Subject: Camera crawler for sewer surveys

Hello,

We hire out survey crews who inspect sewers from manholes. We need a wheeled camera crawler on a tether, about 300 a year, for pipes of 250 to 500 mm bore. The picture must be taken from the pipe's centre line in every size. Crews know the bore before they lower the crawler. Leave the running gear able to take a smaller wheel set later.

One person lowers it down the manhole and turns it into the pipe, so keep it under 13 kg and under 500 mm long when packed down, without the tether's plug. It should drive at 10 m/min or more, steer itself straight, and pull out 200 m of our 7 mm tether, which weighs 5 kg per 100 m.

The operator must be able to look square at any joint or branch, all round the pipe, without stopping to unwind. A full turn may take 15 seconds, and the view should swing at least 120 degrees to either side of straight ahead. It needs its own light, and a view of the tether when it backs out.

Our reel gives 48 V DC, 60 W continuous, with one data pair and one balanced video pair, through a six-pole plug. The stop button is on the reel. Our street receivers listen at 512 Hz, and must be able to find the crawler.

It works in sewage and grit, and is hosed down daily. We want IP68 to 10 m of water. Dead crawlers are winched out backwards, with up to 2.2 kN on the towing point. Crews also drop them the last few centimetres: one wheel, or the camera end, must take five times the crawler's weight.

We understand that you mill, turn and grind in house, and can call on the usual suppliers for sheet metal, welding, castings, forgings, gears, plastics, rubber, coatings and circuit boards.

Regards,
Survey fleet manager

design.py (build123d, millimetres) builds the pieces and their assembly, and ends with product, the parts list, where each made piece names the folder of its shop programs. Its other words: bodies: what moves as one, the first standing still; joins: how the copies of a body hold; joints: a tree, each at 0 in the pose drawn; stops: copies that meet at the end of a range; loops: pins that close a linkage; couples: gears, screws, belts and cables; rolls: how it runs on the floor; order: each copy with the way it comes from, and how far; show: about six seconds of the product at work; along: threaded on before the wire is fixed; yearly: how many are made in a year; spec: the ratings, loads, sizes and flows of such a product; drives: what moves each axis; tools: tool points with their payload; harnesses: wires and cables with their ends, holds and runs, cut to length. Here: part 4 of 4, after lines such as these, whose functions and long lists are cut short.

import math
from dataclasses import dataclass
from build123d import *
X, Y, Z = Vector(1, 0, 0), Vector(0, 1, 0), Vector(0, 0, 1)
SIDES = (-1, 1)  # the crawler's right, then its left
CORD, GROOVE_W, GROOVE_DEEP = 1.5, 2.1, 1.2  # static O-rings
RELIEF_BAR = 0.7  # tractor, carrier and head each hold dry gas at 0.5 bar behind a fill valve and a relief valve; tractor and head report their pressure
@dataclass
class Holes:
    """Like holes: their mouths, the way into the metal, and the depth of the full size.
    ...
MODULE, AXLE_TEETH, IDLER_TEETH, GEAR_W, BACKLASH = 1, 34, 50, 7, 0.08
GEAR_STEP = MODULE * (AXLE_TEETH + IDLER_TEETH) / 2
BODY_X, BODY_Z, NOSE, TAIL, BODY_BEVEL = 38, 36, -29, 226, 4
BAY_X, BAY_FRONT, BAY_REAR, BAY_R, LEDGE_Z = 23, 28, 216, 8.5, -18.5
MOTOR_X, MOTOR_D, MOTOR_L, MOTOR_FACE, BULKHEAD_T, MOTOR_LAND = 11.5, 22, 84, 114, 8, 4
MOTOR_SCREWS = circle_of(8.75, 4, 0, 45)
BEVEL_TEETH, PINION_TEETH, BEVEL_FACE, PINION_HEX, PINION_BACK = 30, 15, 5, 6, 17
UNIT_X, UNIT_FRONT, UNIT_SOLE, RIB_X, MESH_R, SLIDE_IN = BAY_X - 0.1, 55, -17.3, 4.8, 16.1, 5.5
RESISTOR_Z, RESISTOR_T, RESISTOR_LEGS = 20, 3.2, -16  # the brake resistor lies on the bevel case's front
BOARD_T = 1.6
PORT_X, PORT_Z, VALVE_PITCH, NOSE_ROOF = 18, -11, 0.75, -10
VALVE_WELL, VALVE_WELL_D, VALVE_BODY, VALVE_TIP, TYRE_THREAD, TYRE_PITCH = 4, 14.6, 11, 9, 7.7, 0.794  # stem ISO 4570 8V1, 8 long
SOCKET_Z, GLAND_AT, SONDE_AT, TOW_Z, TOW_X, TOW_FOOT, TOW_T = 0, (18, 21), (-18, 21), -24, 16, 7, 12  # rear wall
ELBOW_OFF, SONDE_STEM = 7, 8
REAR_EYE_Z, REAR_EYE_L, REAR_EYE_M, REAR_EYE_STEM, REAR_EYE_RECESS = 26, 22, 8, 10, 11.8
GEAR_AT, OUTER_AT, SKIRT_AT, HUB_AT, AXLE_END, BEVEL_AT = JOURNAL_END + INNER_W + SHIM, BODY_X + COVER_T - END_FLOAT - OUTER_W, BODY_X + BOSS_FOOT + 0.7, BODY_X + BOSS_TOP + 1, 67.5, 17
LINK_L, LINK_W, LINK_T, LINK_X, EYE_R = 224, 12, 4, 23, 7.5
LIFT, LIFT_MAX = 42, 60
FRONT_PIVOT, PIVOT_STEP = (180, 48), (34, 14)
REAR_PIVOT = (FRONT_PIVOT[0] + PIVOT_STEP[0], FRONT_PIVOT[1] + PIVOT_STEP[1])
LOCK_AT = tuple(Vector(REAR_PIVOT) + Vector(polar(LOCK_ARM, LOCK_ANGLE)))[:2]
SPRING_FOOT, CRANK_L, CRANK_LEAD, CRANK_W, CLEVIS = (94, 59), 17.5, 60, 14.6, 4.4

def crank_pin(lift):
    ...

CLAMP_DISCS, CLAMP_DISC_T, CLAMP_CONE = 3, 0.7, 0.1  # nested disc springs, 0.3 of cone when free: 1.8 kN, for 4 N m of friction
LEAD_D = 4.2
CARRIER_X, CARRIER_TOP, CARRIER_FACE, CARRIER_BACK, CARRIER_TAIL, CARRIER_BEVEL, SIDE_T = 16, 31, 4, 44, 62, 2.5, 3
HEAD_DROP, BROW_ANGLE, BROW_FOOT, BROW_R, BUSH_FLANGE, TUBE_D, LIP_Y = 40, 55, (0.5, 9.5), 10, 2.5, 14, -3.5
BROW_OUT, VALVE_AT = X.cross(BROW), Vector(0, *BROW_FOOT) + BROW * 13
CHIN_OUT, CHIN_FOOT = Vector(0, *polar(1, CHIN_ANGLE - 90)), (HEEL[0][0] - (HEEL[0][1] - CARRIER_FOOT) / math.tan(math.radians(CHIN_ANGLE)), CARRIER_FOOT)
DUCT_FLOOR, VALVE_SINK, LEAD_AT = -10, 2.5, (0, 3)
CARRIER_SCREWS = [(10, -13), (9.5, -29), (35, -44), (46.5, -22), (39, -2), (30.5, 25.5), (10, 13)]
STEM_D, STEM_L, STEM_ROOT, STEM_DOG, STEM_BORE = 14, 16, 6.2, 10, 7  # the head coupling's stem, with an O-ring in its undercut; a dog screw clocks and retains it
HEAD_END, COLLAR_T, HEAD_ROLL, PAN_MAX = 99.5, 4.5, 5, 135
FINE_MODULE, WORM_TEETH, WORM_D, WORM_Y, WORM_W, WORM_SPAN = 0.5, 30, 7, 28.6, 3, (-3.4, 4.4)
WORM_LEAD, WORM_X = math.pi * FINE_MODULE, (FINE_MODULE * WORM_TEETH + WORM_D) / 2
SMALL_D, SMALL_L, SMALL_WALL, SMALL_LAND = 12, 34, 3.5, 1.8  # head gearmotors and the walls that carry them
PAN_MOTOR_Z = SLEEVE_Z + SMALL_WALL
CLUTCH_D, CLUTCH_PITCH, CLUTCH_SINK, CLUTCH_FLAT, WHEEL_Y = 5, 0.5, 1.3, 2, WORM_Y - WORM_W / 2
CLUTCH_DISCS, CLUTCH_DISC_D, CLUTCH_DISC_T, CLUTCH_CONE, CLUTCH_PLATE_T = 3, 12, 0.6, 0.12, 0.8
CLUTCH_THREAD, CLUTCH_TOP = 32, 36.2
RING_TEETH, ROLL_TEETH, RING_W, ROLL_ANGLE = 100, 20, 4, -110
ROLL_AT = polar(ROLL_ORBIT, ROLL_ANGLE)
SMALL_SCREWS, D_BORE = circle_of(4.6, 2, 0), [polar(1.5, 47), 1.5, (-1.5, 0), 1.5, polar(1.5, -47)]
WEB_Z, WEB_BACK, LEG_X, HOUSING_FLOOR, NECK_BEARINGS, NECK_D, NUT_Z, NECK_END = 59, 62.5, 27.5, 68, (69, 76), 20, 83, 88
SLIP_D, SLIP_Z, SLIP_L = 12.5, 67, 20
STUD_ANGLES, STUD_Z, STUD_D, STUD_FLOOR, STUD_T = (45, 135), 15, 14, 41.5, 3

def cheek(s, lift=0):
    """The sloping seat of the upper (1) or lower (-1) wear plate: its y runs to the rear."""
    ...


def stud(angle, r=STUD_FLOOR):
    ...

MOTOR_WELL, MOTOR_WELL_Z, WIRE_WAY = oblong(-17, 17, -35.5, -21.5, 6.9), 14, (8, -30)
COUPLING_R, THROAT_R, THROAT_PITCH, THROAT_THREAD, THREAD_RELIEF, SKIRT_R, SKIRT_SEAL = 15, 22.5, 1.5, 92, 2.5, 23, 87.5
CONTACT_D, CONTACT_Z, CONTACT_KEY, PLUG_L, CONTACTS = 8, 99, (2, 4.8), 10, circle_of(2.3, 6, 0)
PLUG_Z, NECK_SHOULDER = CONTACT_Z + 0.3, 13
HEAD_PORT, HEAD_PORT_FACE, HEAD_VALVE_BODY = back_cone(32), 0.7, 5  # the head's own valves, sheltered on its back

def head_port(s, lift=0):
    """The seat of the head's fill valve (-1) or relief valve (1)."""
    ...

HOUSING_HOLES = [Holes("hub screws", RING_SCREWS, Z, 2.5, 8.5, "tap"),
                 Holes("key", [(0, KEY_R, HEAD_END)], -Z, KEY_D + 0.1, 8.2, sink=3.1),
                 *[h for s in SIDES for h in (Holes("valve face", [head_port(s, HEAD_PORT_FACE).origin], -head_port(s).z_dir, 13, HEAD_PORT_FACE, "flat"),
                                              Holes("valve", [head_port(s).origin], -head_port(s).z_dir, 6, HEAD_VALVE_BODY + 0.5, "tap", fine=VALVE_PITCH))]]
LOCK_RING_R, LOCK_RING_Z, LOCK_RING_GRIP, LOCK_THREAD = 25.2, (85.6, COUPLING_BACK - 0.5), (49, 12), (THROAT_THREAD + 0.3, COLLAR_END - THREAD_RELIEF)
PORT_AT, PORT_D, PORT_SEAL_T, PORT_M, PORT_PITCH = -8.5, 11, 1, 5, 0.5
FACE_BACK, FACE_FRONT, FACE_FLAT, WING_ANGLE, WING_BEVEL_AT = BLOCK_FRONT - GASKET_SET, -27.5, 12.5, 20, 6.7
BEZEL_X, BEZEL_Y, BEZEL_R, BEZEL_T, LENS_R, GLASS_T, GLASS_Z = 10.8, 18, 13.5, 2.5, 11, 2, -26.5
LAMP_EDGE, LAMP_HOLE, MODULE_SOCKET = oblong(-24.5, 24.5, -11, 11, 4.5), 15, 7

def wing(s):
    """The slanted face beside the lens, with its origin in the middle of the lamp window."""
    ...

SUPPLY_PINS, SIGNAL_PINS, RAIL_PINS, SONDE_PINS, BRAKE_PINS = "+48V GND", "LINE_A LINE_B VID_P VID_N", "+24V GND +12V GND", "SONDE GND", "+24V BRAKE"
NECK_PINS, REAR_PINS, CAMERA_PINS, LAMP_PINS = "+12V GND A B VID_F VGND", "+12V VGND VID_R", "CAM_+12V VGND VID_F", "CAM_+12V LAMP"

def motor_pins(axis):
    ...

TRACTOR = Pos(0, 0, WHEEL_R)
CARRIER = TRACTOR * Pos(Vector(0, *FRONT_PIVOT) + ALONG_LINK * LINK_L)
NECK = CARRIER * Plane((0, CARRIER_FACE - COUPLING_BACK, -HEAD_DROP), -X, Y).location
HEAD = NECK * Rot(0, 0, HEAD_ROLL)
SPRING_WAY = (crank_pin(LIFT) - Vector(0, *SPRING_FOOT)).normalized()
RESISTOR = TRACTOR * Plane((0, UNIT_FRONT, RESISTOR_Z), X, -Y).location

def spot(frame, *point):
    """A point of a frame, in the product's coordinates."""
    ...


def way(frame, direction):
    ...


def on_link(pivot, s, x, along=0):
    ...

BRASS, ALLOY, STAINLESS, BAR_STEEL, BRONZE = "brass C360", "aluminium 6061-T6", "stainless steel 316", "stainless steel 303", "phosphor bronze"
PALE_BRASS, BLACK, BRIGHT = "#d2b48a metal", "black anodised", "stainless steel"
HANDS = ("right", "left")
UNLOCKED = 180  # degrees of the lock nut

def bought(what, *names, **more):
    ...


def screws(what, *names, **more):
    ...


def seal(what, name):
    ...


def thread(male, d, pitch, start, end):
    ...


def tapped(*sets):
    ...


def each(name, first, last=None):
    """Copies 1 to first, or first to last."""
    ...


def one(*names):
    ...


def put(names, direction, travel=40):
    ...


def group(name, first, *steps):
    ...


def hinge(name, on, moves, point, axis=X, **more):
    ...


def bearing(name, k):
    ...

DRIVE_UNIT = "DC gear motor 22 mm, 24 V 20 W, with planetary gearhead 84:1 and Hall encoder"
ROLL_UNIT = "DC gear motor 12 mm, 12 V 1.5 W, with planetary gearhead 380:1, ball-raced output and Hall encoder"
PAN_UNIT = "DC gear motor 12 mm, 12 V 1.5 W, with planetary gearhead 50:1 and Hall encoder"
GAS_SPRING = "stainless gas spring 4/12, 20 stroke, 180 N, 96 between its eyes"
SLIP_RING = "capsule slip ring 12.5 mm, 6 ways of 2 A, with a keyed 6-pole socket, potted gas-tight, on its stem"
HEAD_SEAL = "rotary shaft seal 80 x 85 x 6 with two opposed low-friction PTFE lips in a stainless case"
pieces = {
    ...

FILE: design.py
    **screws("ISO4762 M4x12", "Tow screw"), **screws("ISO4762 M4x45", "Roof screw"), **screws("ISO4762 M6x12 with locking patch", "Wheel screw"), **screws("ISO7380 M6x65", "Clamp bolt"),
    **screws("ISO10642 M2x6", "Bezel screw"), **screws("ISO10642 M2.5x6", "Skid screw"), **screws("ISO10642 M2.5x8", "Carrier screw", "Stud screw"),
    **screws("ISO10642 M2.5x12", "Ring screw"), **screws("ISO10642 M3x10", "Lid screw", "Link screw"), **screws("ISO10642 M4x10", "Base screw"),
    **screws("ISO7380 M3x6", "Lug screw"), **screws("ISO7380 M4x8 with locking patch", "Pivot screw"), **screws("ISO4026 M2.5x10", "Trunnion screw"),
    **screws("dog point set screw ISO 4028 M3 x 4", "Sleeve screw", threads=[thread(True, 3, 0.5, (0, 0, 0), (0, 0, -3.2))]),
    **screws("dog point set screw ISO 4028 M4 x 12", "Pan stop screw", threads=[thread(True, 4, 0.7, (0, 0, 0), (0, 0, -9.8))]),
    **screws("dog point set screw ISO 4028 M4 x 6", "Coupling screw", threads=[thread(True, 4, 0.7, (0, 0, 0), (0, 0, -3.8))]),
    **screws("coach bolt DIN 603 M6 x 65", "Lock bolt", threads=[thread(True, 6, 1, (0, 0, -47), (0, 0, -65))]),
    **screws("ISO7089 M6", "Lock washer"), **screws("ISO4032 M6", "Lock nut"), **screws("ISO7040 M6", "Clamp nut"), **screws("ISO4035 M5x0.5", "Clutch nut"),
    **screws("disc spring washer DIN 2093 A 12.5 x 6.2 x 0.7", "Clamp spring washer"), **screws("disc spring washer DIN 2093 12 x 5.2 x 0.6", "Clutch spring washer"),
    **screws("heavy washer DIN 7349 6.4 x 17 x 3", "Wheel washer"), **screws("large washer ISO 7093 4.3 x 12", "Pivot washer"),
    **screws("grooved pin ISO 8745 3 x 16", "Cross pin"), **screws("grooved pin ISO 8745 4 x 14", "Crank pin"), **screws("grooved pin ISO 8745 4 x 24", "Anchor pin"),
    **bought("ISO2338 8x18", "Idler pin"), **bought("ISO2338 3x10", "Bulkhead pin"), **screws("ISO2338 2.5x12", "Key pin"),
    **bought("external circlip DIN 471 8 x 0.8", "Bevel clip", material="spring steel", finish="blackened steel", flexible=True),
    **screws("internal circlip DIN 472 30 x 1.2", "Throat clip", flexible=True), **screws("shim washer 10 x 13 x 0.5", "Axle shim"),
    **bought("nested wave spring washer 50.5 x 43.5, three turns of 0.6, 4.1 high when free, 430 N at 3.2", "Wave spring washer", material="spring steel", finish="steel"),
    **bought("slit guide ring 80 x 83.1 x 4 of bronze-filled PTFE strip", "Guide ring", material="PTFE", finish="brown plastic", flexible=True),
    **bought("MAGNET 6x4", "Roll magnet"), **bought("MAGNET 10x5", "Pan magnet"),
    **bought("flanged sintered bronze bush 2 x 4 x 3.5", "Worm bush", material="sintered bronze", finish="bronze"),
    **bought("nylon spacer 2.7 x 5 x 2", "Board spacer", material="PA6", finish="white plastic"),
    **bought("nylon spacer 4.2 x 8 x 5", "Anchor spacer", material="PA6", finish="white plastic"),
    **bought("BEARING 6900", "Body bearing outer", "Body bearing inner"),
    **bought("BEARING 6902", "Cover bearing outer", "Cover bearing inner"),
    **bought("BEARING 695", "Nose bearing outer", "Nose bearing inner"),
    **bought("BEARING 6800", "Tail bearing outer", "Tail bearing inner"),
    **bought("BEARING 6804", "Neck bearing outer", "Neck bearing inner"),
    **bought("flanged ball bearing MF128, 8 x 12 x 3.5", "Pan bearing outer", "Pan bearing inner", material="bearing steel 100Cr6", finish="steel"),
    **seal("radial shaft seal 15 x 22 x 4 NBR, stainless spring", "Axle seal"), **seal("radial shaft seal 8 x 12 x 3.5 NBR with two opposed lips", "Pan seal"),
    **bought(HEAD_SEAL, "Head seal", material="PTFE", finish="black plastic"), **bought(HEAD_SEAL, "Head seal case", material=STAINLESS, finish=BRIGHT),
    **bought("bonded sealing washer M5, 10 x 1", "Port washer", material=STAINLESS, finish="blackened steel"),
    **seal("slit rubber grommet 2 x 7 x 4", "Wire grommet"), **seal("O-ring 160 x 1.5 NBR", "Cover O-ring"), **seal("O-ring 165 x 1.5 NBR", "Lid O-ring"),
    **seal("O-ring 27 x 1.5 NBR", "Coupling O-ring"), **seal("O-ring 43 x 1.5 NBR", "Throat O-ring"), **seal("O-ring 23 x 1.5 NBR", "Plate O-ring"),
    **seal("ORING 8x1.5", "Rear O-ring"), **seal("ORING 10x1.5", "Socket O-ring"), **seal("ORING 12x1.5", "Stem O-ring"), **seal("ORING 17x1.5", "Window O-ring"),
    **bought("stock bevel gear, module 1, 30 teeth, hardened, 8 mm hexagon bore", "Bevel wheel", material="steel C45", finish="blackened steel"),
    **bought("stock bevel pinion, module 1, 15 teeth, hardened, 6 mm hexagon bore", "Bevel pinion", material="steel C45", finish="blackened steel"),
    **bought(DRIVE_UNIT, "Drive motor", finish="steel", grams=165, threads=tapped(Holes("screws", MOTOR_SCREWS, -Z, 2.5, 5))),
    **bought(DRIVE_UNIT, "Drive motor shaft", finish="steel", grams=6),
    **bought(ROLL_UNIT, "Roll motor", finish="steel", grams=20, threads=tapped(Holes("screws", SMALL_SCREWS, -Z, 1.6, 3))),
    **bought(ROLL_UNIT, "Roll motor shaft", finish="steel", grams=1),
    **bought(PAN_UNIT, "Pan motor", finish="steel", grams=19, threads=tapped(Holes("screws", SMALL_SCREWS, -Z, 1.6, 3))),
    **bought(PAN_UNIT, "Pan motor shaft", finish="steel", grams=0.6),
    **bought(GAS_SPRING, "Gas spring tube", material=STAINLESS, finish=BRIGHT, grams=24),
    **bought(GAS_SPRING, "Gas spring rod", material=STAINLESS, finish=BRIGHT, grams=7),
    **bought(SLIP_RING, "Slip ring body", finish="black plastic", grams=6), **bought(SLIP_RING, "Slip ring stem", finish="black plastic", grams=2),
    **bought("keyed plug insert 8 mm, 6 gold pins of 2 A, potted gas-tight, with leads", "Head plug", finish="black plastic", grams=2),
    **bought("thick-film power resistor TO-220, 33 ohm, insulated back", "Brake resistor", finish="black plastic", grams=2),
    **bought("gas fill valve M8 x 0.75 with 8V1 tyre-valve stem, core and bonded seal", "Fill valve", material=BRASS, finish="brass",
             threads=[thread(True, 8, VALVE_PITCH, (0, 0, 0), (0, 0, -VALVE_BODY)), thread(True, TYRE_THREAD, TYRE_PITCH, (0, 0, 1), (0, 0, VALVE_TIP))]),
    **bought(f"flush pressure relief valve M6 with bonded seal, opens at {RELIEF_BAR} bar", "Nose relief valve", material=BRASS, finish=PALE_BRASS,
             threads=[thread(True, 6, 1, (0, 0, 0), (0, 0, -VALVE_BODY))]),
    **screws("gas fill valve M6 x 0.75 with 8V1 tyre-valve stem, short core and bonded seal", "Head fill valve",
             threads=[thread(True, 6, VALVE_PITCH, (0, 0, 0), (0, 0, -HEAD_VALVE_BODY)), thread(True, TYRE_THREAD, TYRE_PITCH, (0, 0, 1), (0, 0, VALVE_TIP))]),
    **screws(f"flush pressure relief valve M6 x 0.75 with bonded seal, opens at {RELIEF_BAR} bar", "Head relief valve",
             threads=[thread(True, 6, VALVE_PITCH, (0, 0, 0), (0, 0, -HEAD_VALVE_BODY))]),
    **bought(f"domed pressure relief valve M8 x 0.75 with bonded seal, opens at {RELIEF_BAR} bar", "Brow relief valve", material=STAINLESS, finish=BRIGHT,
             threads=[thread(True, 8, VALVE_PITCH, (0, 0, 0), (0, 0, -5))]),
    **screws("screw plug M5 x 0.5", "Port plug", threads=[thread(True, PORT_M, PORT_PITCH, (0, 0, 0), (0, 0, -4))]),
    **bought("swivelling elbow cable gland, M8 x 1 thread, IP68, for 3 to 5 mm", "Elbow gland", material=BRASS, finish="nickel", threads=[thread(True, 8, 1, (0, 0, 0), (0, 0, -6))]),
    **bought("miniature cable gland, M8 x 1 thread, IP68, for 3 to 5 mm", "Gland", material=BRASS, finish="nickel", threads=[thread(True, 8, 1, (0, 0, 0), (0, 0, -5))]),
    **bought("DC power inlet socket with data pins, 6 poles, 60 V 5 A, IP68, with face seal", "Tether socket", material=STAINLESS, finish=BRIGHT, grams=45,
             threads=[thread(True, 14, 1, (0, 0, 0), (0, 0, -9))]),
    **bought("locating transmitter 512 Hz, 24 V 0.5 W, potted in a plastic shell, with face seal", "Sonde", finish="black plastic", grams=22,
             threads=[thread(True, 10, 1, (0, 0, 0), (0, 0, -SONDE_STEM))]),  # it lies along the pipe, clear of the metal, beside the tether's plug
    **bought("sealed miniature video camera with LED ring, 12 V 1 W", "Rear camera", finish=BRIGHT, grams=14,
             threads=[thread(True, REAR_EYE_M, 1, (0, 0, -CORD), (0, 0, -REAR_EYE_STEM))]),
    **bought("autofocus colour camera module 20 x 20, 12 V 1.2 W", "Camera module", finish="black plastic", grams=14),
    **bought("sapphire glass window 23.5 x 2", "Lens window", material="glass", finish="clear"),
}
pieces["Spindle"]["threads"] = [thread(True, NECK_D, 1, (0, 0, NUT_Z + 1), (0, 0, NECK_END))]
pieces["Spindle nut"]["threads"] = [thread(False, NECK_D, 1, (0, 0, NUT_Z), (0, 0, NECK_END))]

pieces["Head housing"]["threads"] = [thread(True, 2 * THROAT_R, THROAT_PITCH, (0, 0, THROAT_THREAD), (0, 0, HEAD_END)), *tapped(*[h for h in HOUSING_HOLES if h.kind == "tap"])]
pieces["Lock ring"]["threads"] = [thread(False, 2 * THROAT_R, THROAT_PITCH, *[(0, 0, z) for z in LOCK_THREAD])]
pieces["Drive trunnion"]["threads"] = [thread(True, CLUTCH_D, CLUTCH_PITCH, (0, 0, CLUTCH_THREAD), (0, 0, CLUTCH_TOP))]

bodies, joins, joints, couples, drives, wheel_joints = {"tractor": ["Body-1"]}, [], [], [], [], []
gear_steps, layshaft_steps, motor_steps, wheel_steps = [], [], [], []
for i, (s, hand) in enumerate(zip(SIDES, HANDS)):
    n, out, cover = i + 1, X * s, f"{hand.title()} cover-1"
    train = [f"{hand} {part}" for part in ("front axle", "front idler", "middle axle", "rear idler", "rear axle")]
    gears = [f"Idler gear-{2 * i + k // 2 + 1}" if k % 2 else f"Axle gear-{3 * i + k // 2 + 1}" for k in range(5)]
    cover_steps = []
    for k, name in enumerate(train):
        joints.append(hinge(name, "tractor", name, spot(TRACTOR, s * (GEAR_AT + GEAR_W / 2), k * GEAR_STEP, 0)))
    for k, name in enumerate(train[::2]):
        a, w = 3 * i + k + 1, 2 * i + k // 2 + 1
        shaft = f"Drive axle-{n}" if k == 1 else f"Stub axle-{w}"
        lips = [f"Axle seal-{a}", f"Axle seal-{a + 6}"]  # toward the water, then toward the gas
        bodies[name] = [shaft, f"Axle gear-{a}", f"Axle shim-{a}", f"Body bearing inner-{a}", f"Cover bearing inner-{a}"]
        joins += [*[[lip, cover, "press"] for lip in lips], [f"Body bearing inner-{a}", shaft, "press"], [f"Cover bearing inner-{a}", shaft, "press"]]
        gear_steps += [group(name, shaft, put(bearing("Cover", a), out), put(f"Axle gear-{a}", -out), put(f"Axle shim-{a}", -out), put(bearing("Body", a), -out)),
                       put("@" + name, out, 50)]
        cover_steps += [put(lip, -out) for lip in lips]
        if k == 1:
            bodies[name] += [f"Bevel wheel-{n}", f"Bevel clip-{n}", f"Axle cap-{n}", f"Wheel screw-{n + 4}"]
            wheel_steps += [put(f"Axle cap-{n}", out), put(f"Wheel screw-{n + 4}", out)]
            continue
        disc_screws = each("Disc screw", 6 * w - 5, 6 * w)
        bodies[name] += [f"{part}-{w}" for part in ("Wheel spacer", "Wheel rim", "Tyre", "Wheel disc", "Wheel washer", "Wheel screw")] + disc_screws
        joins.append([f"Tyre-{w}", f"Wheel rim-{w}", "glue"])
        wheel_joints.append([name, f"Tyre-{w}"])
        wheel_steps += [group(f"wheel {w}", f"Wheel spacer-{w}", put(f"Wheel rim-{w}", out), put(f"Tyre-{w}", out), put(f"Wheel disc-{w}", out), put(disc_screws, out)),
                        put(f"@wheel {w}", out), put(f"Wheel washer-{w}", out, 50), put(f"Wheel screw-{w}", out, 60)]
    for k, name in enumerate(train[1::2]):
        g = 2 * i + k + 1
        bodies[name] = [f"Idler gear-{g}", f"Idler bush-{g}"]
        joins += [[f"Idler bush-{g}", f"Idler gear-{g}", "press"], [f"Idler pin-{g}", "Body-1", "press"]]
        gear_steps += [put(f"Idler pin-{g}", out), group(name, f"Idler gear-{g}", put(f"Idler bush-{g}", out)), put("@" + name, out, 50)]
    for driver, follower in zip(range(4), range(1, 5)):
        ratio = AXLE_TEETH / IDLER_TEETH if follower % 2 else IDLER_TEETH / AXLE_TEETH
        couples.append({"follows": train[follower], "drive": train[driver], "ratio": -ratio, "between": [gears[follower], gears[driver]]})
    gear_steps += [put(f"Cover O-ring-{n}", out), group(f"{hand} cover", cover, *cover_steps, put(f"Lug screw-{n}", Z)), put(f"@{hand} cover", out),
                   put(each("Cover screw", 10 * i + 1, 10 * n), out),
                   *[{"put": [f"Bevel {part}-{n}"], "path": [list(out * -14), [0, 0, -70]]} for part in ("wheel", "clip")]]
    motor = f"{hand} motor"
    bodies[motor] = [f"{part}-{n}" for part in ("Drive motor shaft", "Layshaft", "Bevel pinion", "Nose bearing inner", "Tail bearing inner")]
    joins += [[f"Bevel clip-{n}", f"Drive axle-{n}", "snap"], [f"Bevel pinion-{n}", f"Layshaft-{n}", "glue"],  # retaining compound on the hexagon
              *[[f"{name} bearing inner-{n}", f"Layshaft-{n}", "press"] for name in ("Nose", "Tail")]]
    joints.append(hinge(motor, "tractor", motor, spot(TRACTOR, s * MOTOR_X, MOTOR_FACE, 0), Y))
    couples.append({"follows": motor, "drive": train[2], "ratio": -s * BEVEL_TEETH / PINION_TEETH, "between": [f"Bevel pinion-{n}", f"Bevel wheel-{n}"]})
    drives.append({"joint": train[0], "by": [f"Drive motor-{n}", f"Drive motor shaft-{n}"], "rated": 2.85, "peak": 3.7, "speed": 265})
    layshaft_steps += [group(f"{hand} layshaft", f"Layshaft-{n}", put(f"Bevel pinion-{n}", -Y, 50), put(bearing("Tail", n), Y), put(bearing("Nose", n), -Y)),
                       put(f"@{hand} layshaft", Y, 60)]
    motor_steps += [put([f"Drive motor-{n}", f"Drive motor shaft-{n}"], Y, 50), put(each("Motor screw", 4 * i + 1, 4 * n), -Y)]

BACK, UP, ACROSS = Vector(way(HEAD, Z)), Vector(way(HEAD, Y)), Vector(way(HEAD, X))
bodies |= {
    "front links": [*each("Front link", 2), *one("Cross bar", "Lift shaft", "Crank", "Cross pin", "Crank pin", "Pivot pin"), *each("Link screw", 4),
                    *each("Pivot spacer", 2), *[f"Pivot {part}-{k}" for part in ("washer", "screw") for k in (1, 2, 5, 6)]],
    "rear links": [*each("Rear link", 2), *one("Link web", "Clamp bolt", "Clamp nut"), *each("Clamp spring washer", CLAMP_DISCS), "Pivot pin-2", *each("Link screw", 5, 8),
                   *each("Pivot spacer", 3, 4), *each("Pivot washer", 3, 4), *each("Pivot screw", 3, 4)],
    "lock nut": one("Lock nut"),
    "spring tube": one("Gas spring tube"),
    "spring rod": one("Gas spring rod"),
    "carrier": [*one("Carrier", "Cross tube", "Carrier gasket", "Carrier cover", "Skid plate", "Head coupling", "Coupling O-ring", "Stem O-ring", "Head housing", "Slip ring stem"),
                *one("Gland", "Brow relief valve", "Lock ring", "Key pin", "Coupling screw", "Head plug", "Stem plate", "Roll magnet", "Head seal", "Head seal case"),
                *one("Guide ring", "Throat O-ring", "Plate O-ring", "Socket O-ring", "Throat clip", "Head fill valve", "Head relief valve"),
                *one("Gear hub", "Wave spring washer", "Ring gear"),  # the ring gear can slip on its clutch
                "Fill valve-2", *each("Valve cap", 2, 3), *each("Pivot bush", 4), *each("Carrier screw", len(CARRIER_SCREWS)), *each("Skid screw", 2),
                *each("Ring screw", 3), *each("Neck bearing outer", 2)],
    "fork": [*one("Fork", "Spindle", "Spindle nut", "Slip ring body", "Roll motor", "Pinion bridge", "Worm bush", "Head board", "Pan motor", "Motor sleeve", "Sleeve screw", "Pan stop screw", "Wire grommet"),
             *[c for name in ("Neck bearing inner", "Roll motor screw", "Pan motor screw", "Pan bearing outer", "Pan seal", "Cheek gasket", "Wear plate", "Wear stud", "Stud screw",
                              "Vent gasket", "Vent cap", "Bridge screw") for c in each(name, 2)],
             *[c for name in ("Spindle screw", "Board spacer", "Head board screw", "Vent screw") for c in each(name, 4)], *each("Plate screw", 8)],
    "roll pinion": one("Roll motor shaft", "Roll pinion"),
    "worm": one("Pan motor shaft", "Worm"),
    "camera": [*one("Camera housing", "Drive trunnion", "Wire trunnion", "Worm wheel", "Face gasket", "Face plate", "Window O-ring", "Lens window", "Lens ring",
                    "Bezel", "Lamp board", "Camera module", "Pan magnet", "Clutch plate", "Clutch nut"),  # the worm wheel can slip on its clutch
               *each("Clutch spring washer", CLUTCH_DISCS), *each("Trunnion screw", 2), *each("Port washer", 2), *each("Port plug", 2),
               *each("Pan bearing inner", 2), *each("Face screw", 4), *each("Lamp window", 2), *each("Bezel screw", 4), *each("Module screw", 2)],
}
joins += [
    *[[bush, "Elevator base-1", "press"] for bush in each("Shaft bush", 2) + each("Friction bush", 4) + one("Anchor pin")],
    *[[bush, "Cross tube-1", "press"] for bush in each("Pivot bush", 2)], *[[bush, "Carrier-1", "press"] for bush in each("Pivot bush", 3, 4)],
    *[[pin, "Bevel case-1", "press"] for pin in each("Bulkhead pin", 2)],
    ["Cross tube-1", "Carrier-1", "glue"],  # retaining compound
    ["Cross pin-1", "Crank-1", "press"], ["Cross pin-1", "Lift shaft-1", "press"], ["Crank pin-1", "Crank-1", "press"],  # grooved pins grip by ridges that aren't drawn
    *[[f"{part}-{k}", seat, "press"] for k in (1, 2) for part, seat in (
        ("Neck bearing outer", "Head housing-1"), ("Pan bearing outer", "Fork-1"), ("Pan seal", "Fork-1"))],
    ["Pan bearing inner-1", "Wire trunnion-1", "glue"], ["Pan bearing inner-2", "Drive trunnion-1", "glue"],  # weak retaining compound
    ["Roll pinion-1", "Roll motor shaft-1", "glue"], ["Slip ring body-1", "Spindle-1", "glue"],
    ["Wire grommet-1", "Fork-1", "press"], ["Worm bush-1", "Fork-1", "press"], ["Head seal case-1", "Head housing-1", "press"], ["Key pin-1", "Head coupling-1", "press"],
    ["Head coupling-1", "Carrier-1", "glue"], *[[part, "Camera housing-1", "glue"] for part in one("Drive trunnion", "Wire trunnion")],  # retaining compound, which seals them too
    ["Head plug-1", "Head coupling-1", "glue"],
    ["Roll magnet-1", "Gear hub-1", "glue"], ["Pan magnet-1", "Camera housing-1", "glue"],
    *[[window, "Face plate-1", "glue"] for window in each("Lamp window", 2)],
]
joints += [
    {"name": "lift lock", "type": "screw", "on": "tractor", "moves": "lock nut", "at": spot(TRACTOR, LINK_X + LINK_T + 4, *LOCK_AT), "axis": list(X),
     "pitch": 1, "range": [0, 3600], "comes_out": True},
    hinge("lift", "tractor", "front links", spot(TRACTOR, 0, *FRONT_PIVOT), -X, range=[-LIFT, LIFT_MAX - LIFT], after={"lift lock": UNLOCKED},
          holds_by=["Friction bush-4", "Rear link-2"]),  # the lock grips the rear links and holds these through the parallelogram
    hinge("rear links", "tractor", "rear links", spot(TRACTOR, 0, *REAR_PIVOT), -X),
    hinge("carrier", "front links", "carrier", spot(CARRIER, 0, 0, 0)),
    hinge("spring foot", "tractor", "spring tube", spot(TRACTOR, 0, *SPRING_FOOT)),
    {"name": "spring stroke", "type": "slide", "on": "spring tube", "moves": "spring rod", "at": spot(TRACTOR, crank_pin(LIFT) - SPRING_WAY * 30), "axis": list(SPRING_WAY)},
    hinge("rotate", "carrier", "fork", spot(HEAD, 0, 0, NECK_BEARINGS[1]), BACK),
    hinge("roll motor", "fork", "roll pinion", spot(HEAD, *ROLL_AT, WEB_Z), BACK),
    hinge("pan", "fork", "camera", spot(HEAD, 0, 0, 0), UP, range=[-PAN_MAX, PAN_MAX]),
    hinge("pan motor", "fork", "worm", spot(HEAD, WORM_X, WORM_Y, PAN_MOTOR_Z), BACK),
]
couples += [{"follows": "roll motor", "drive": "rotate", "ratio": RING_TEETH / ROLL_TEETH, "between": ["Roll pinion-1", "Ring gear-1"]},
            {"follows": "pan motor", "drive": "pan", "ratio": WORM_TEETH, "between": ["Worm-1", "Worm wheel-1"]}]
drives += [{"joint": "rotate", "by": one("Roll motor", "Roll motor shaft"), "rated": 1.4, "peak": 2, "speed": 32},
           {"joint": "pan", "by": one("Pan motor", "Pan motor shaft"), "rated": 0.3, "peak": 0.35, "speed": 40}]  # as far as the clutch passes it on

# Screws without a locking patch get thread-locker; the pan stop screw gets thread sealant, and the head seal's case retaining compound.
# Gears, clutches, seals and the lock ring are greased.
order = [
    {"put": ["Body-1"]}, *gear_steps,
    put("Elbow gland-1", Y), put("Tether socket-1", Y), put("Sonde-1", Y), put("Rear O-ring-1", Y), put("Rear camera-1", Y), put("Tow eye-1", Y), put(each("Tow screw", 2), Y),
    put("Fill valve-1", -Y), put("Valve cap-1", -Y), put("Nose relief valve-1", -Y),
    group("drive unit", "Bevel case-1", put(each("Bulkhead pin", 2), Y), *layshaft_steps, put("Brake resistor-1", -Y), put("Resistor screw-1", -Y),
          group("motors", "Bulkhead-1", *motor_steps), put("@motors", Y), put(each("Bulkhead screw", 2), Y, 110)),
    {"put": ["@drive unit"], "path": [[0, SLIDE_IN, 0], [0, 0, -90]]}, put(each("Roof screw", 2), -Z, 80),
    put("Power board-1", -Z), put("Control board-1", -Z), put(each("Board screw", 7), -Z),
    group("elevator foot", "Elevator base-1",
          *[put([f"Shaft bush-{k}", f"Friction bush-{k}", f"Friction bush-{k + 2}"], X * s) for k, s in enumerate(SIDES, 1)],
          group("balancer", "Crank-1", put(one("Gas spring tube", "Gas spring rod"), -SPRING_WAY), put("Crank pin-1", X)),
          put("@balancer", -Z, 50), put("Lift shaft-1", X, 80), put("Cross pin-1", (Vector(0, *FRONT_PIVOT) - crank_pin(LIFT)).normalized()),
          put(each("Anchor spacer", 2), -Z), put("Anchor pin-1", X)),
    put("@elevator foot", Z, 60), put(each("Base screw", 4), Z),
    group("carrier", "Carrier-1",
          put("Cross tube-1", X), put(["Pivot bush-1", "Pivot bush-3"], -X), put(["Pivot bush-2", "Pivot bush-4"], X),
          group("coupling", "Head coupling-1", put("Key pin-1", Y), put("Head plug-1", -Y), put("Lock ring-1", Y), put("Stem O-ring-1", Y), put("Coupling O-ring-1", -Y)),
          put("@coupling", -Y), put("Coupling screw-1", X), put("Fill valve-2", CHIN_OUT), put("Valve cap-2", CHIN_OUT),
          put("Gland-1", Y), put("Brow relief valve-1", BROW_OUT), put("Skid plate-1", Z), put(each("Skid screw", 2), Z),
          put("Carrier gasket-1", X), put("Carrier cover-1", X), put(each("Carrier screw", len(CARRIER_SCREWS)), X),
          group("head", "Fork-1",
                *[step for k, s in enumerate(SIDES, 1) for step in (put(f"Pan seal-{k}", UP * s), put(bearing("Pan", k), UP * s))],
                put(each("Vent gasket", 2), -BACK, 70), put(each("Vent cap", 2), -BACK, 70), put(each("Vent screw", 4), -BACK, 70),
                *[put(f"{part}-{k}", way(HEAD, stud(a).z_dir)) for k, a in enumerate(STUD_ANGLES, 1) for part in ("Wear stud", "Stud screw")],
                put("Worm bush-1", BACK, 70),
                group("camera block", "Camera housing-1", put("Pan magnet-1", -BACK, 60),
                      *[put(f"Port {part}-{k}", ACROSS * s) for k, s in enumerate(SIDES, 1) for part in ("washer", "plug")]),
                put("@camera block", -BACK, 70), put("Wire trunnion-1", -UP), put("Drive trunnion-1", UP), put(each("Trunnion screw", 2), -BACK), put("Pan stop screw-1", UP),
                group("pan drive", one("Pan motor", "Pan motor shaft"), put("Motor sleeve-1", -BACK, 50), put(each("Pan motor screw", 2), -BACK),
                      put("Worm-1", -BACK)),
                put("@pan drive", BACK, 70), put("Sleeve screw-1", ACROSS),
                *[put(part, UP) for part in one("Worm wheel", "Clutch plate") + each("Clutch spring washer", CLUTCH_DISCS) + one("Clutch nut")],
                put(each("Board spacer", 4), BACK), put("Head board-1", BACK), put(each("Head board screw", 4), BACK),
                group("camera front", "Face plate-1",
                      *[put(f"Lamp window-{k}", way(HEAD, wing(s).z_dir)) for k, s in enumerate(SIDES, 1)],
                      *[put(part, -BACK) for part in one("Window O-ring", "Lens window", "Lens ring", "Bezel")], put(each("Bezel screw", 4), -BACK),
                      put("Lamp board-1", BACK), put("Camera module-1", BACK), put(each("Module screw", 2), BACK)),
                put("Face gasket-1", -BACK), put("@camera front", -BACK), put(each("Face screw", 4), -BACK), put("Wire grommet-1", BACK),
                *[put(part, way(HEAD, cheek(s).z_dir)) for k, s in enumerate(SIDES, 1)
                  for part in (f"Cheek gasket-{k}", f"Wear plate-{k}", each("Plate screw", 4 * k - 3, 4 * k))],
                group("spindle", "Spindle-1", put(one("Roll motor", "Roll motor shaft"), -BACK), put(each("Roll motor screw", 2), BACK), put("Roll pinion-1", BACK),
                      put("Pinion bridge-1", BACK), put(each("Bridge screw", 2), BACK), put(one("Slip ring body", "Slip ring stem"), BACK)),
                put("@spindle", BACK), put(each("Spindle screw", 4), BACK, 60),
                group("housing", "Head housing-1", put(bearing("Neck", 2), -BACK, 60), put(bearing("Neck", 1), -BACK, 60),
                      *[put(part, -BACK, 60) for part in (*one("Wave spring washer", "Ring gear", "Gear hub"), each("Ring screw", 3), "Roll magnet-1")],
                      put("Guide ring-1", -BACK), put(one("Head seal", "Head seal case"), -BACK),
                      *[put(part, way(NECK, head_port(s).z_dir)) for part, s in (("Head fill valve-1", -1), ("Valve cap-3", -1), ("Head relief valve-1", 1))]),
                put("@housing", BACK, 80), put("Spindle nut-1", BACK), put("Socket O-ring-1", BACK),
                group("stem plate", "Stem plate-1", put("Plate O-ring-1", -BACK)), put("@stem plate", BACK), put("Throat clip-1", BACK), put("Throat O-ring-1", BACK)),
          put("@head", -Y),
          put(each("Pivot pin", 2), X, 70), put(["Pivot spacer-1", "Pivot spacer-3"], -X), put(["Pivot spacer-2", "Pivot spacer-4"], X)),
    put("Front link-1", -X), put("Pivot washer-5", -X), put("Pivot screw-5", -X), put("Rear link-1", -X), put("Clamp bolt-1", -X, 80),
    put("@carrier", X, 80), put(["Pivot washer-1", "Pivot washer-3"], -X), put(["Pivot screw-1", "Pivot screw-3"], -X),
    put(one("Cross bar", "Link web"), X, 60), put(each("Link screw", 2) + each("Link screw", 5, 6), -X),
    put(["Front link-2", "Rear link-2"], X), put(each("Link screw", 3, 4) + each("Link screw", 7, 8), X),
    put(each("Pivot washer", 6)[1::2], X), put(each("Pivot screw", 6)[1::2], X), *[put(disc, X) for disc in each("Clamp spring washer", CLAMP_DISCS)], put("Clamp nut-1", X),
    put("Lock bolt-1", -X, 80), put("Lock washer-1", X), put("Lock nut-1", X),
    put("Lid O-ring-1", -Z), put("Belly lid-1", -Z), put(each("Lid screw", 14), -Z), *wheel_steps,
]


# Electrics
# 48 V, 2 A: tether socket -> Tether harness -> fuse on the power board. The stop button is on the reel: it cuts the tether's 48 V, and so every drive.
#   A suppressor holds surges to 83 V, and a switch behind it cuts the converters off above 57 V.
# 24 V, 3 A: power board -> Rails harness -> two DRV8871 on the control board (1.36 A each) -> Right and Left motor harnesses, which bring back the Hall signals.
#   The sonde hangs on this rail behind a 0.25 A fuse. When the crawler is winched back faster than it drives, with or without power,
#   a chopper on the power board holds the rail at 27 V through the Brake harness and its 30 W resistor: the tyres then slip, and the motors stay under 10,500 rpm.
# 12 V, behind a 1 A fuse for its AWG30 wires and 1 A contacts: power board -> Rails harness -> control board -> Rear camera harness, and Lift lead -> head plug -> slip ring -> Neck harness -> head board.
#   The head board's DRV8848 (0.25 A each) feeds the Roll and Pan motor harnesses; a 0.63 A fuse feeds the Camera harness: camera, and lamps (held at 0.33 A: 3 W, about 480 lm).
# 3.3 V, 0.1 A: made on the control and head boards, for processors, encoders, zero, tilt and pressure sensors. Commands come by RS-485 (A, B). Shorted windings brake.
# Video: each camera has a return of its own (VGND) as far as the control board, which sends the signal up the tether as a balanced pair (VID_P, VID_N).
# Each of the tether's four signal cores enters through an electronic fuse and a clamp, so 48 V on it from a nick or a wet plug does no harm.
COLOURS = {"+48V": "red", "+24V": "red", "+12V": "orange", "+3V3": "violet", "GND": "black", "A": "green", "B": "white", "P": "yellow", "N": "blue", "F": "yellow",
           "R": "grey", "VGND": "brown", "M1": "brown", "M2": "blue", "HA": "green", "HB": "white", "LAMP": "blue", "SONDE": "red", "BRAKE": "blue"}


def plug(board, number, **more):
    return {"board": f"{board} board-1", "ref": f"J{number}", **more}


def end(piece, by, frame, point, out, row=X, **more):
    return {"on": piece, "by": by, "at": spot(frame, *point), "out": way(frame, out), "row": way(frame, row), **more}


def hold(frame, point, along, **how):
    return {"at": spot(frame, *point), "along": way(frame, along), **how}


def led(frame, *points):
    return [spot(frame, *p) for p in points]


def wires(nets, first, second, size, amps, skip=(0, 0)):
    """Pin to pin, in turn; skip: how many pins are passed over at each end."""
    loaded = lambda net: net.split("_")[-1] in ("+48V", "+24V", "+12V", "GND", "LAMP", "BRAKE", "M1", "M2")
    return [[net, f"{first}.{k + skip[0]}", f"{second}.{k + skip[1]}", f"{size} {COLOURS[net.split('_')[-1]]}", amps if loaded(net) else 0.1 if net == "VGND" else 0.02]
            for k, net in enumerate(nets.split(), 1)]


def lead(name, after, start, finish, run, nets, size, amps, cover="twisted", **holds):
    return {"name": name, "after": after, "ends": {"a": start, "b": finish}, "holds": holds, "runs": [{"via": ["a", *run, "b"], "cover": cover}],
            "wires": wires(nets, "a", "b", size, amps)}


BOARDS_IN, CARRIER_OPEN, LINKS_ON, HEAD_AMPS = "Board screw-1", "Skid screw-1", "Lock nut-1", 0.8
LEAD_LINK = on_link(REAR_PIVOT, 1, LINK_X - LEAD_D / 2 - 0.1)
SLIP_PLUG, BY_REACH = (-4, 22, -19), "each lead reaches only its own socket"
harnesses = [
    {"name": "Tether", "after": BOARDS_IN,
     "ends": {"socket": end("Tether socket-1", "lead", TRACTOR, (0, TAIL - 9, SOCKET_Z), -Y, pitch=1.6), "power": plug("Power", 1), "control": plug("Control", 2)},
     "holds": {"fork": hold(TRACTOR, (-3, 205, -22), -Z), "wall": hold(TRACTOR, (1.6 - BAY_X, 150, -31), -Y, by="tape", on="Body-1")},
     "runs": [["socket", 30, "fork"], {"via": ["fork", 22, "control"], "cover": "twisted"}, ["fork", 75, *led(TRACTOR, (0, 195, -34), (-3, 178, -33)), "wall", 60, "power"]],
     "wires": wires(SUPPLY_PINS, "socket", "power", "AWG24 PTFE", 1.6) + wires(SIGNAL_PINS, "socket", "control", "AWG28 PTFE", 0.02, (2, 0))},
    lead("Rails", BOARDS_IN, plug("Power", 2), plug("Control", 1), [50], RAIL_PINS, "AWG22 PTFE", 2),
    *[lead(f"{hand.title()} motor", BOARDS_IN, end(f"Drive motor-{k}", "lead", TRACTOR, (s * MOTOR_X, MOTOR_FACE + MOTOR_L, -5), Y, pitch=1),
           plug("Control", 2 + k, keyed="by colour: the right motor's plug and socket are white, the left's black"),
           [50, *led(TRACTOR, (s * 10, 204, -18), (s * 13, 197, -33))],
           motor_pins(hand[0].upper()), "AWG26 PTFE", 1) for k, s, hand in zip((1, 2), SIDES, HANDS)],
    lead("Sonde", "Sonde-1", end("Sonde-1", "lead", TRACTOR, (SONDE_AT[0], TAIL - SONDE_STEM, SONDE_AT[1]), -Y, pitch=1), plug("Control", 6, after=BOARDS_IN, fitted_in_place=True),
         [95, *led(TRACTOR, (-17, 204, 20), (-9, 208, 5), (-7, 209, -20), (-11, 206, -34))], SONDE_PINS, "AWG28 PTFE", 0.02),
    lead("Rear camera", "Rear camera-1", end("Rear camera-1", "lead", TRACTOR, (0, TAIL - REAR_EYE_STEM, REAR_EYE_Z), -Y, pitch=0.9),
         plug("Control", 7, after=BOARDS_IN, fitted_in_place=True),
         [95, *led(TRACTOR, (0, 204, 18), (1, 201, -20), (2, 192, -33))], REAR_PINS, "AWG30 silicone", 0.1),
    lead("Brake", "Resistor screw-1", end("Brake resistor-1", "solder", RESISTOR, (0, RESISTOR_LEGS, RESISTOR_T - 0.8), -Y, pitch=5), plug("Power", 3, after=BOARDS_IN),
         [62, *led(TRACTOR, (-8, 50, -6), (-20.5, 47, -14), (-20.5, 47, -24))], BRAKE_PINS, "AWG26 PTFE", 0.8),
    {"name": "Lift lead", "after": CARRIER_OPEN,
     "ends": {"control": plug("Control", 5, after=LINKS_ON, fitted_in_place=True),
              "low": hold(TRACTOR, (GLAND_AT[0], TAIL + ELBOW_OFF, GLAND_AT[1] + 6), Z, by="strip"),
              "high": hold(CARRIER, (LEAD_AT[0], 25, LEAD_AT[1]), -Y, by="strip", body="carrier"),
              "neck": end("Carrier-1", "PicoBlade 6", CARRIER, SLIP_PLUG, Z, mates="Head plug.b", fitted_in_place=True)},
     "holds": {"body gland": hold(TRACTOR, (GLAND_AT[0], TAIL + ELBOW_OFF, GLAND_AT[1] + 12), Z, by="Elbow gland-1", after=LINKS_ON),
               **{f"tie {k}": hold(LEAD_LINK, (along, 0, 0), X, tie="Rear link-2", after=LINKS_ON) for k, along in enumerate((55, 100), 1)},
               "carrier gland": hold(CARRIER, (LEAD_AT[0], CARRIER_BACK + 6, LEAD_AT[1]), -Y, by="Gland-1")},
     "runs": [["control", 110, *led(TRACTOR, (5, 202, -30), (5, 210, -15), (10, 204, 8), (17, 204, 20), (GLAND_AT[0], TAIL, GLAND_AT[1])), "low"], ["low", 6, "body gland"],
              ["body gland", 105, *led(TRACTOR, (20, 232, 62), (21, 212, 82)), "tie 1", 45, "tie 2", 125, *led(CARRIER, (7, 82, -12)), "carrier gland"],
              ["carrier gland", 25, "high"], ["high", 28, *led(CARRIER, (LEAD_AT[0], 18, -3)), "neck"]],
     "cables": [{"kind": "6x0.08 robot cable, three twisted pairs in black polyurethane", "d": LEAD_D, "from": "low", "to": "high",
                 "cores": [[net, str(k), str(k), size.split()[-1], amps] for k, (net, _, _, size, amps) in enumerate(wires(NECK_PINS, "", "", "", HEAD_AMPS), 1)]}],
     "wires": [*wires(NECK_PINS, "control", "low", "AWG28 PTFE", HEAD_AMPS), *wires(NECK_PINS, "high", "neck", "AWG28 PTFE", HEAD_AMPS)]},
    lead("Head plug", CARRIER_OPEN, end("Head plug-1", "lead", NECK, (0, 0, PLUG_Z + PLUG_L), Z, pitch=0.9),
         end("Carrier-1", "PicoBlade 6", CARRIER, SLIP_PLUG, -Z, mates="Lift lead.neck", fitted_in_place=True),
         [35, *led(CARRIER, (0, CARRIER_FACE + STEM_L, -HEAD_DROP))], NECK_PINS, "AWG30 silicone", HEAD_AMPS, "sleeve"),
    lead("Neck", "Spindle screw-1", end("Slip ring body-1", "lead", HEAD, (0, 0, SLIP_Z), -Z, pitch=0.9), plug("Head", 1),
         [55, *led(HEAD, (-3, 6, 55), (-12, 22, 56), (-12.3, 29, 53))], NECK_PINS, "AWG30 silicone", HEAD_AMPS),
    lead("Roll motor", "Spindle screw-1", end("Roll motor-1", "lead", HEAD, (ROLL_AT[0] + 3, ROLL_AT[1], WEB_Z - SMALL_L), -Z, Y, pitch=0.9), plug("Head", 2, keyed=BY_REACH),
         [45, *led(HEAD, (-3, -28, 20), (1, -28, 29), (2, -28, 43))], motor_pins("ROLL"), "AWG30 silicone", 0.15),
    lead("Pan motor", "Head board screw-1", end("Pan motor-1", "lead", HEAD, (WORM_X, WORM_Y, PAN_MOTOR_Z + SMALL_L), Z, Y, pitch=0.9), plug("Head", 3, keyed=BY_REACH),
         [28, *led(HEAD, (5, 31, 54), (-1, 29, 51))], motor_pins("PAN"), "AWG30 silicone", 0.15),
    {"name": "Camera", "after": "Module screw-1",
     "ends": {"board": plug("Head", 4, after="Wire grommet-1", fitted_in_place=True), "lamp": plug("Lamp", 1),
              "camera": end("Camera module-1", "JST SH 3", HEAD, (0, MODULE_SOCKET, FACE_BACK + BOARD_T + 7), Z)},
     "holds": {"grommet": hold(HEAD, (*WIRE_WAY, MOTOR_WELL_Z - 2), -Z, by="Wire grommet-1", after="Wire grommet-1"), "fork": hold(HEAD, (0, -2, 4), Y)},
     "runs": [["board", 45, *led(HEAD, (12, -28, 45)), "grommet", 46, *led(HEAD, (2, -31, 2), (0, -24, 0), (0, -12, 0)), "fork"],
              ["fork", 16, "camera"], ["fork", 30, *led(HEAD, (-7, 4, 3)), "lamp"]],
     "wires": wires(CAMERA_PINS, "board", "camera", "AWG30 silicone", 0.1) + wires(LAMP_PINS, "board", "lamp", "AWG30 silicone", 0.33, (3, 0))},
]
product = {
    "name": "Pipe inspection crawler with camera elevator",
    "yearly": 300,
    "pieces": pieces,
    "bodies": bodies,
    "joins": joins,
    "joints": joints,
    "loops": [{"between": ["rear links", "carrier"], "at": spot(CARRIER, 0, *PIVOT_STEP), "axis": [1, 0, 0]},
              {"between": ["spring rod", "front links"], "at": spot(TRACTOR, crank_pin(LIFT)), "axis": [1, 0, 0]}],
    "stops": [{"joint": "lift", "at": -LIFT, "between": ["Carrier-1", "Body-1"]},
              {"joint": "lift", "at": LIFT_MAX - LIFT, "between": ["Link web-1", "Carrier-1"]}],
    "couples": couples,
    "drives": drives,
    "rolls": {"along": [0, -1, 0], "wheels": wheel_joints},
    "tools": [{"on": "Lens window-1", "at": spot(HEAD, 0, 0, GLASS_Z), "payload_kg": 0}],  # the camera is the payload
    "harnesses": harnesses,
    "order": order,
    "show": [{"move": {"lift lock": UNLOCKED}, "seconds": 0.2},
             {"move": {"lift": -LIFT}, "seconds": 1},
             {"move": {"lift": 0}, "seconds": 1},
             {"move": {"lift lock": 0}, "seconds": 0.2},
             {"light": True, "seconds": 0.3},
             {"move": {"roll": 250}, "seconds": 1.5},
             {"move": {"pan": 90}, "seconds": 0.8},
             {"move": {"rotate": 360}, "seconds": 2},
             {"move": {"pan": -90}, "seconds": 1},
             {"move": {"pan": 0, "roll": 0}, "seconds": 1.5}],
    "spec": {"grams": 10000,
             "volts": 48, "watts": 60, "ip": 68,
             "loads": [{"on": "Tow eye-1", "newtons": 2200, "way": [0, 1, 0]}, {"in": "Body-1", "bar": RELIEF_BAR}, {"in": "Head housing-1", "bar": RELIEF_BAR}]},
}
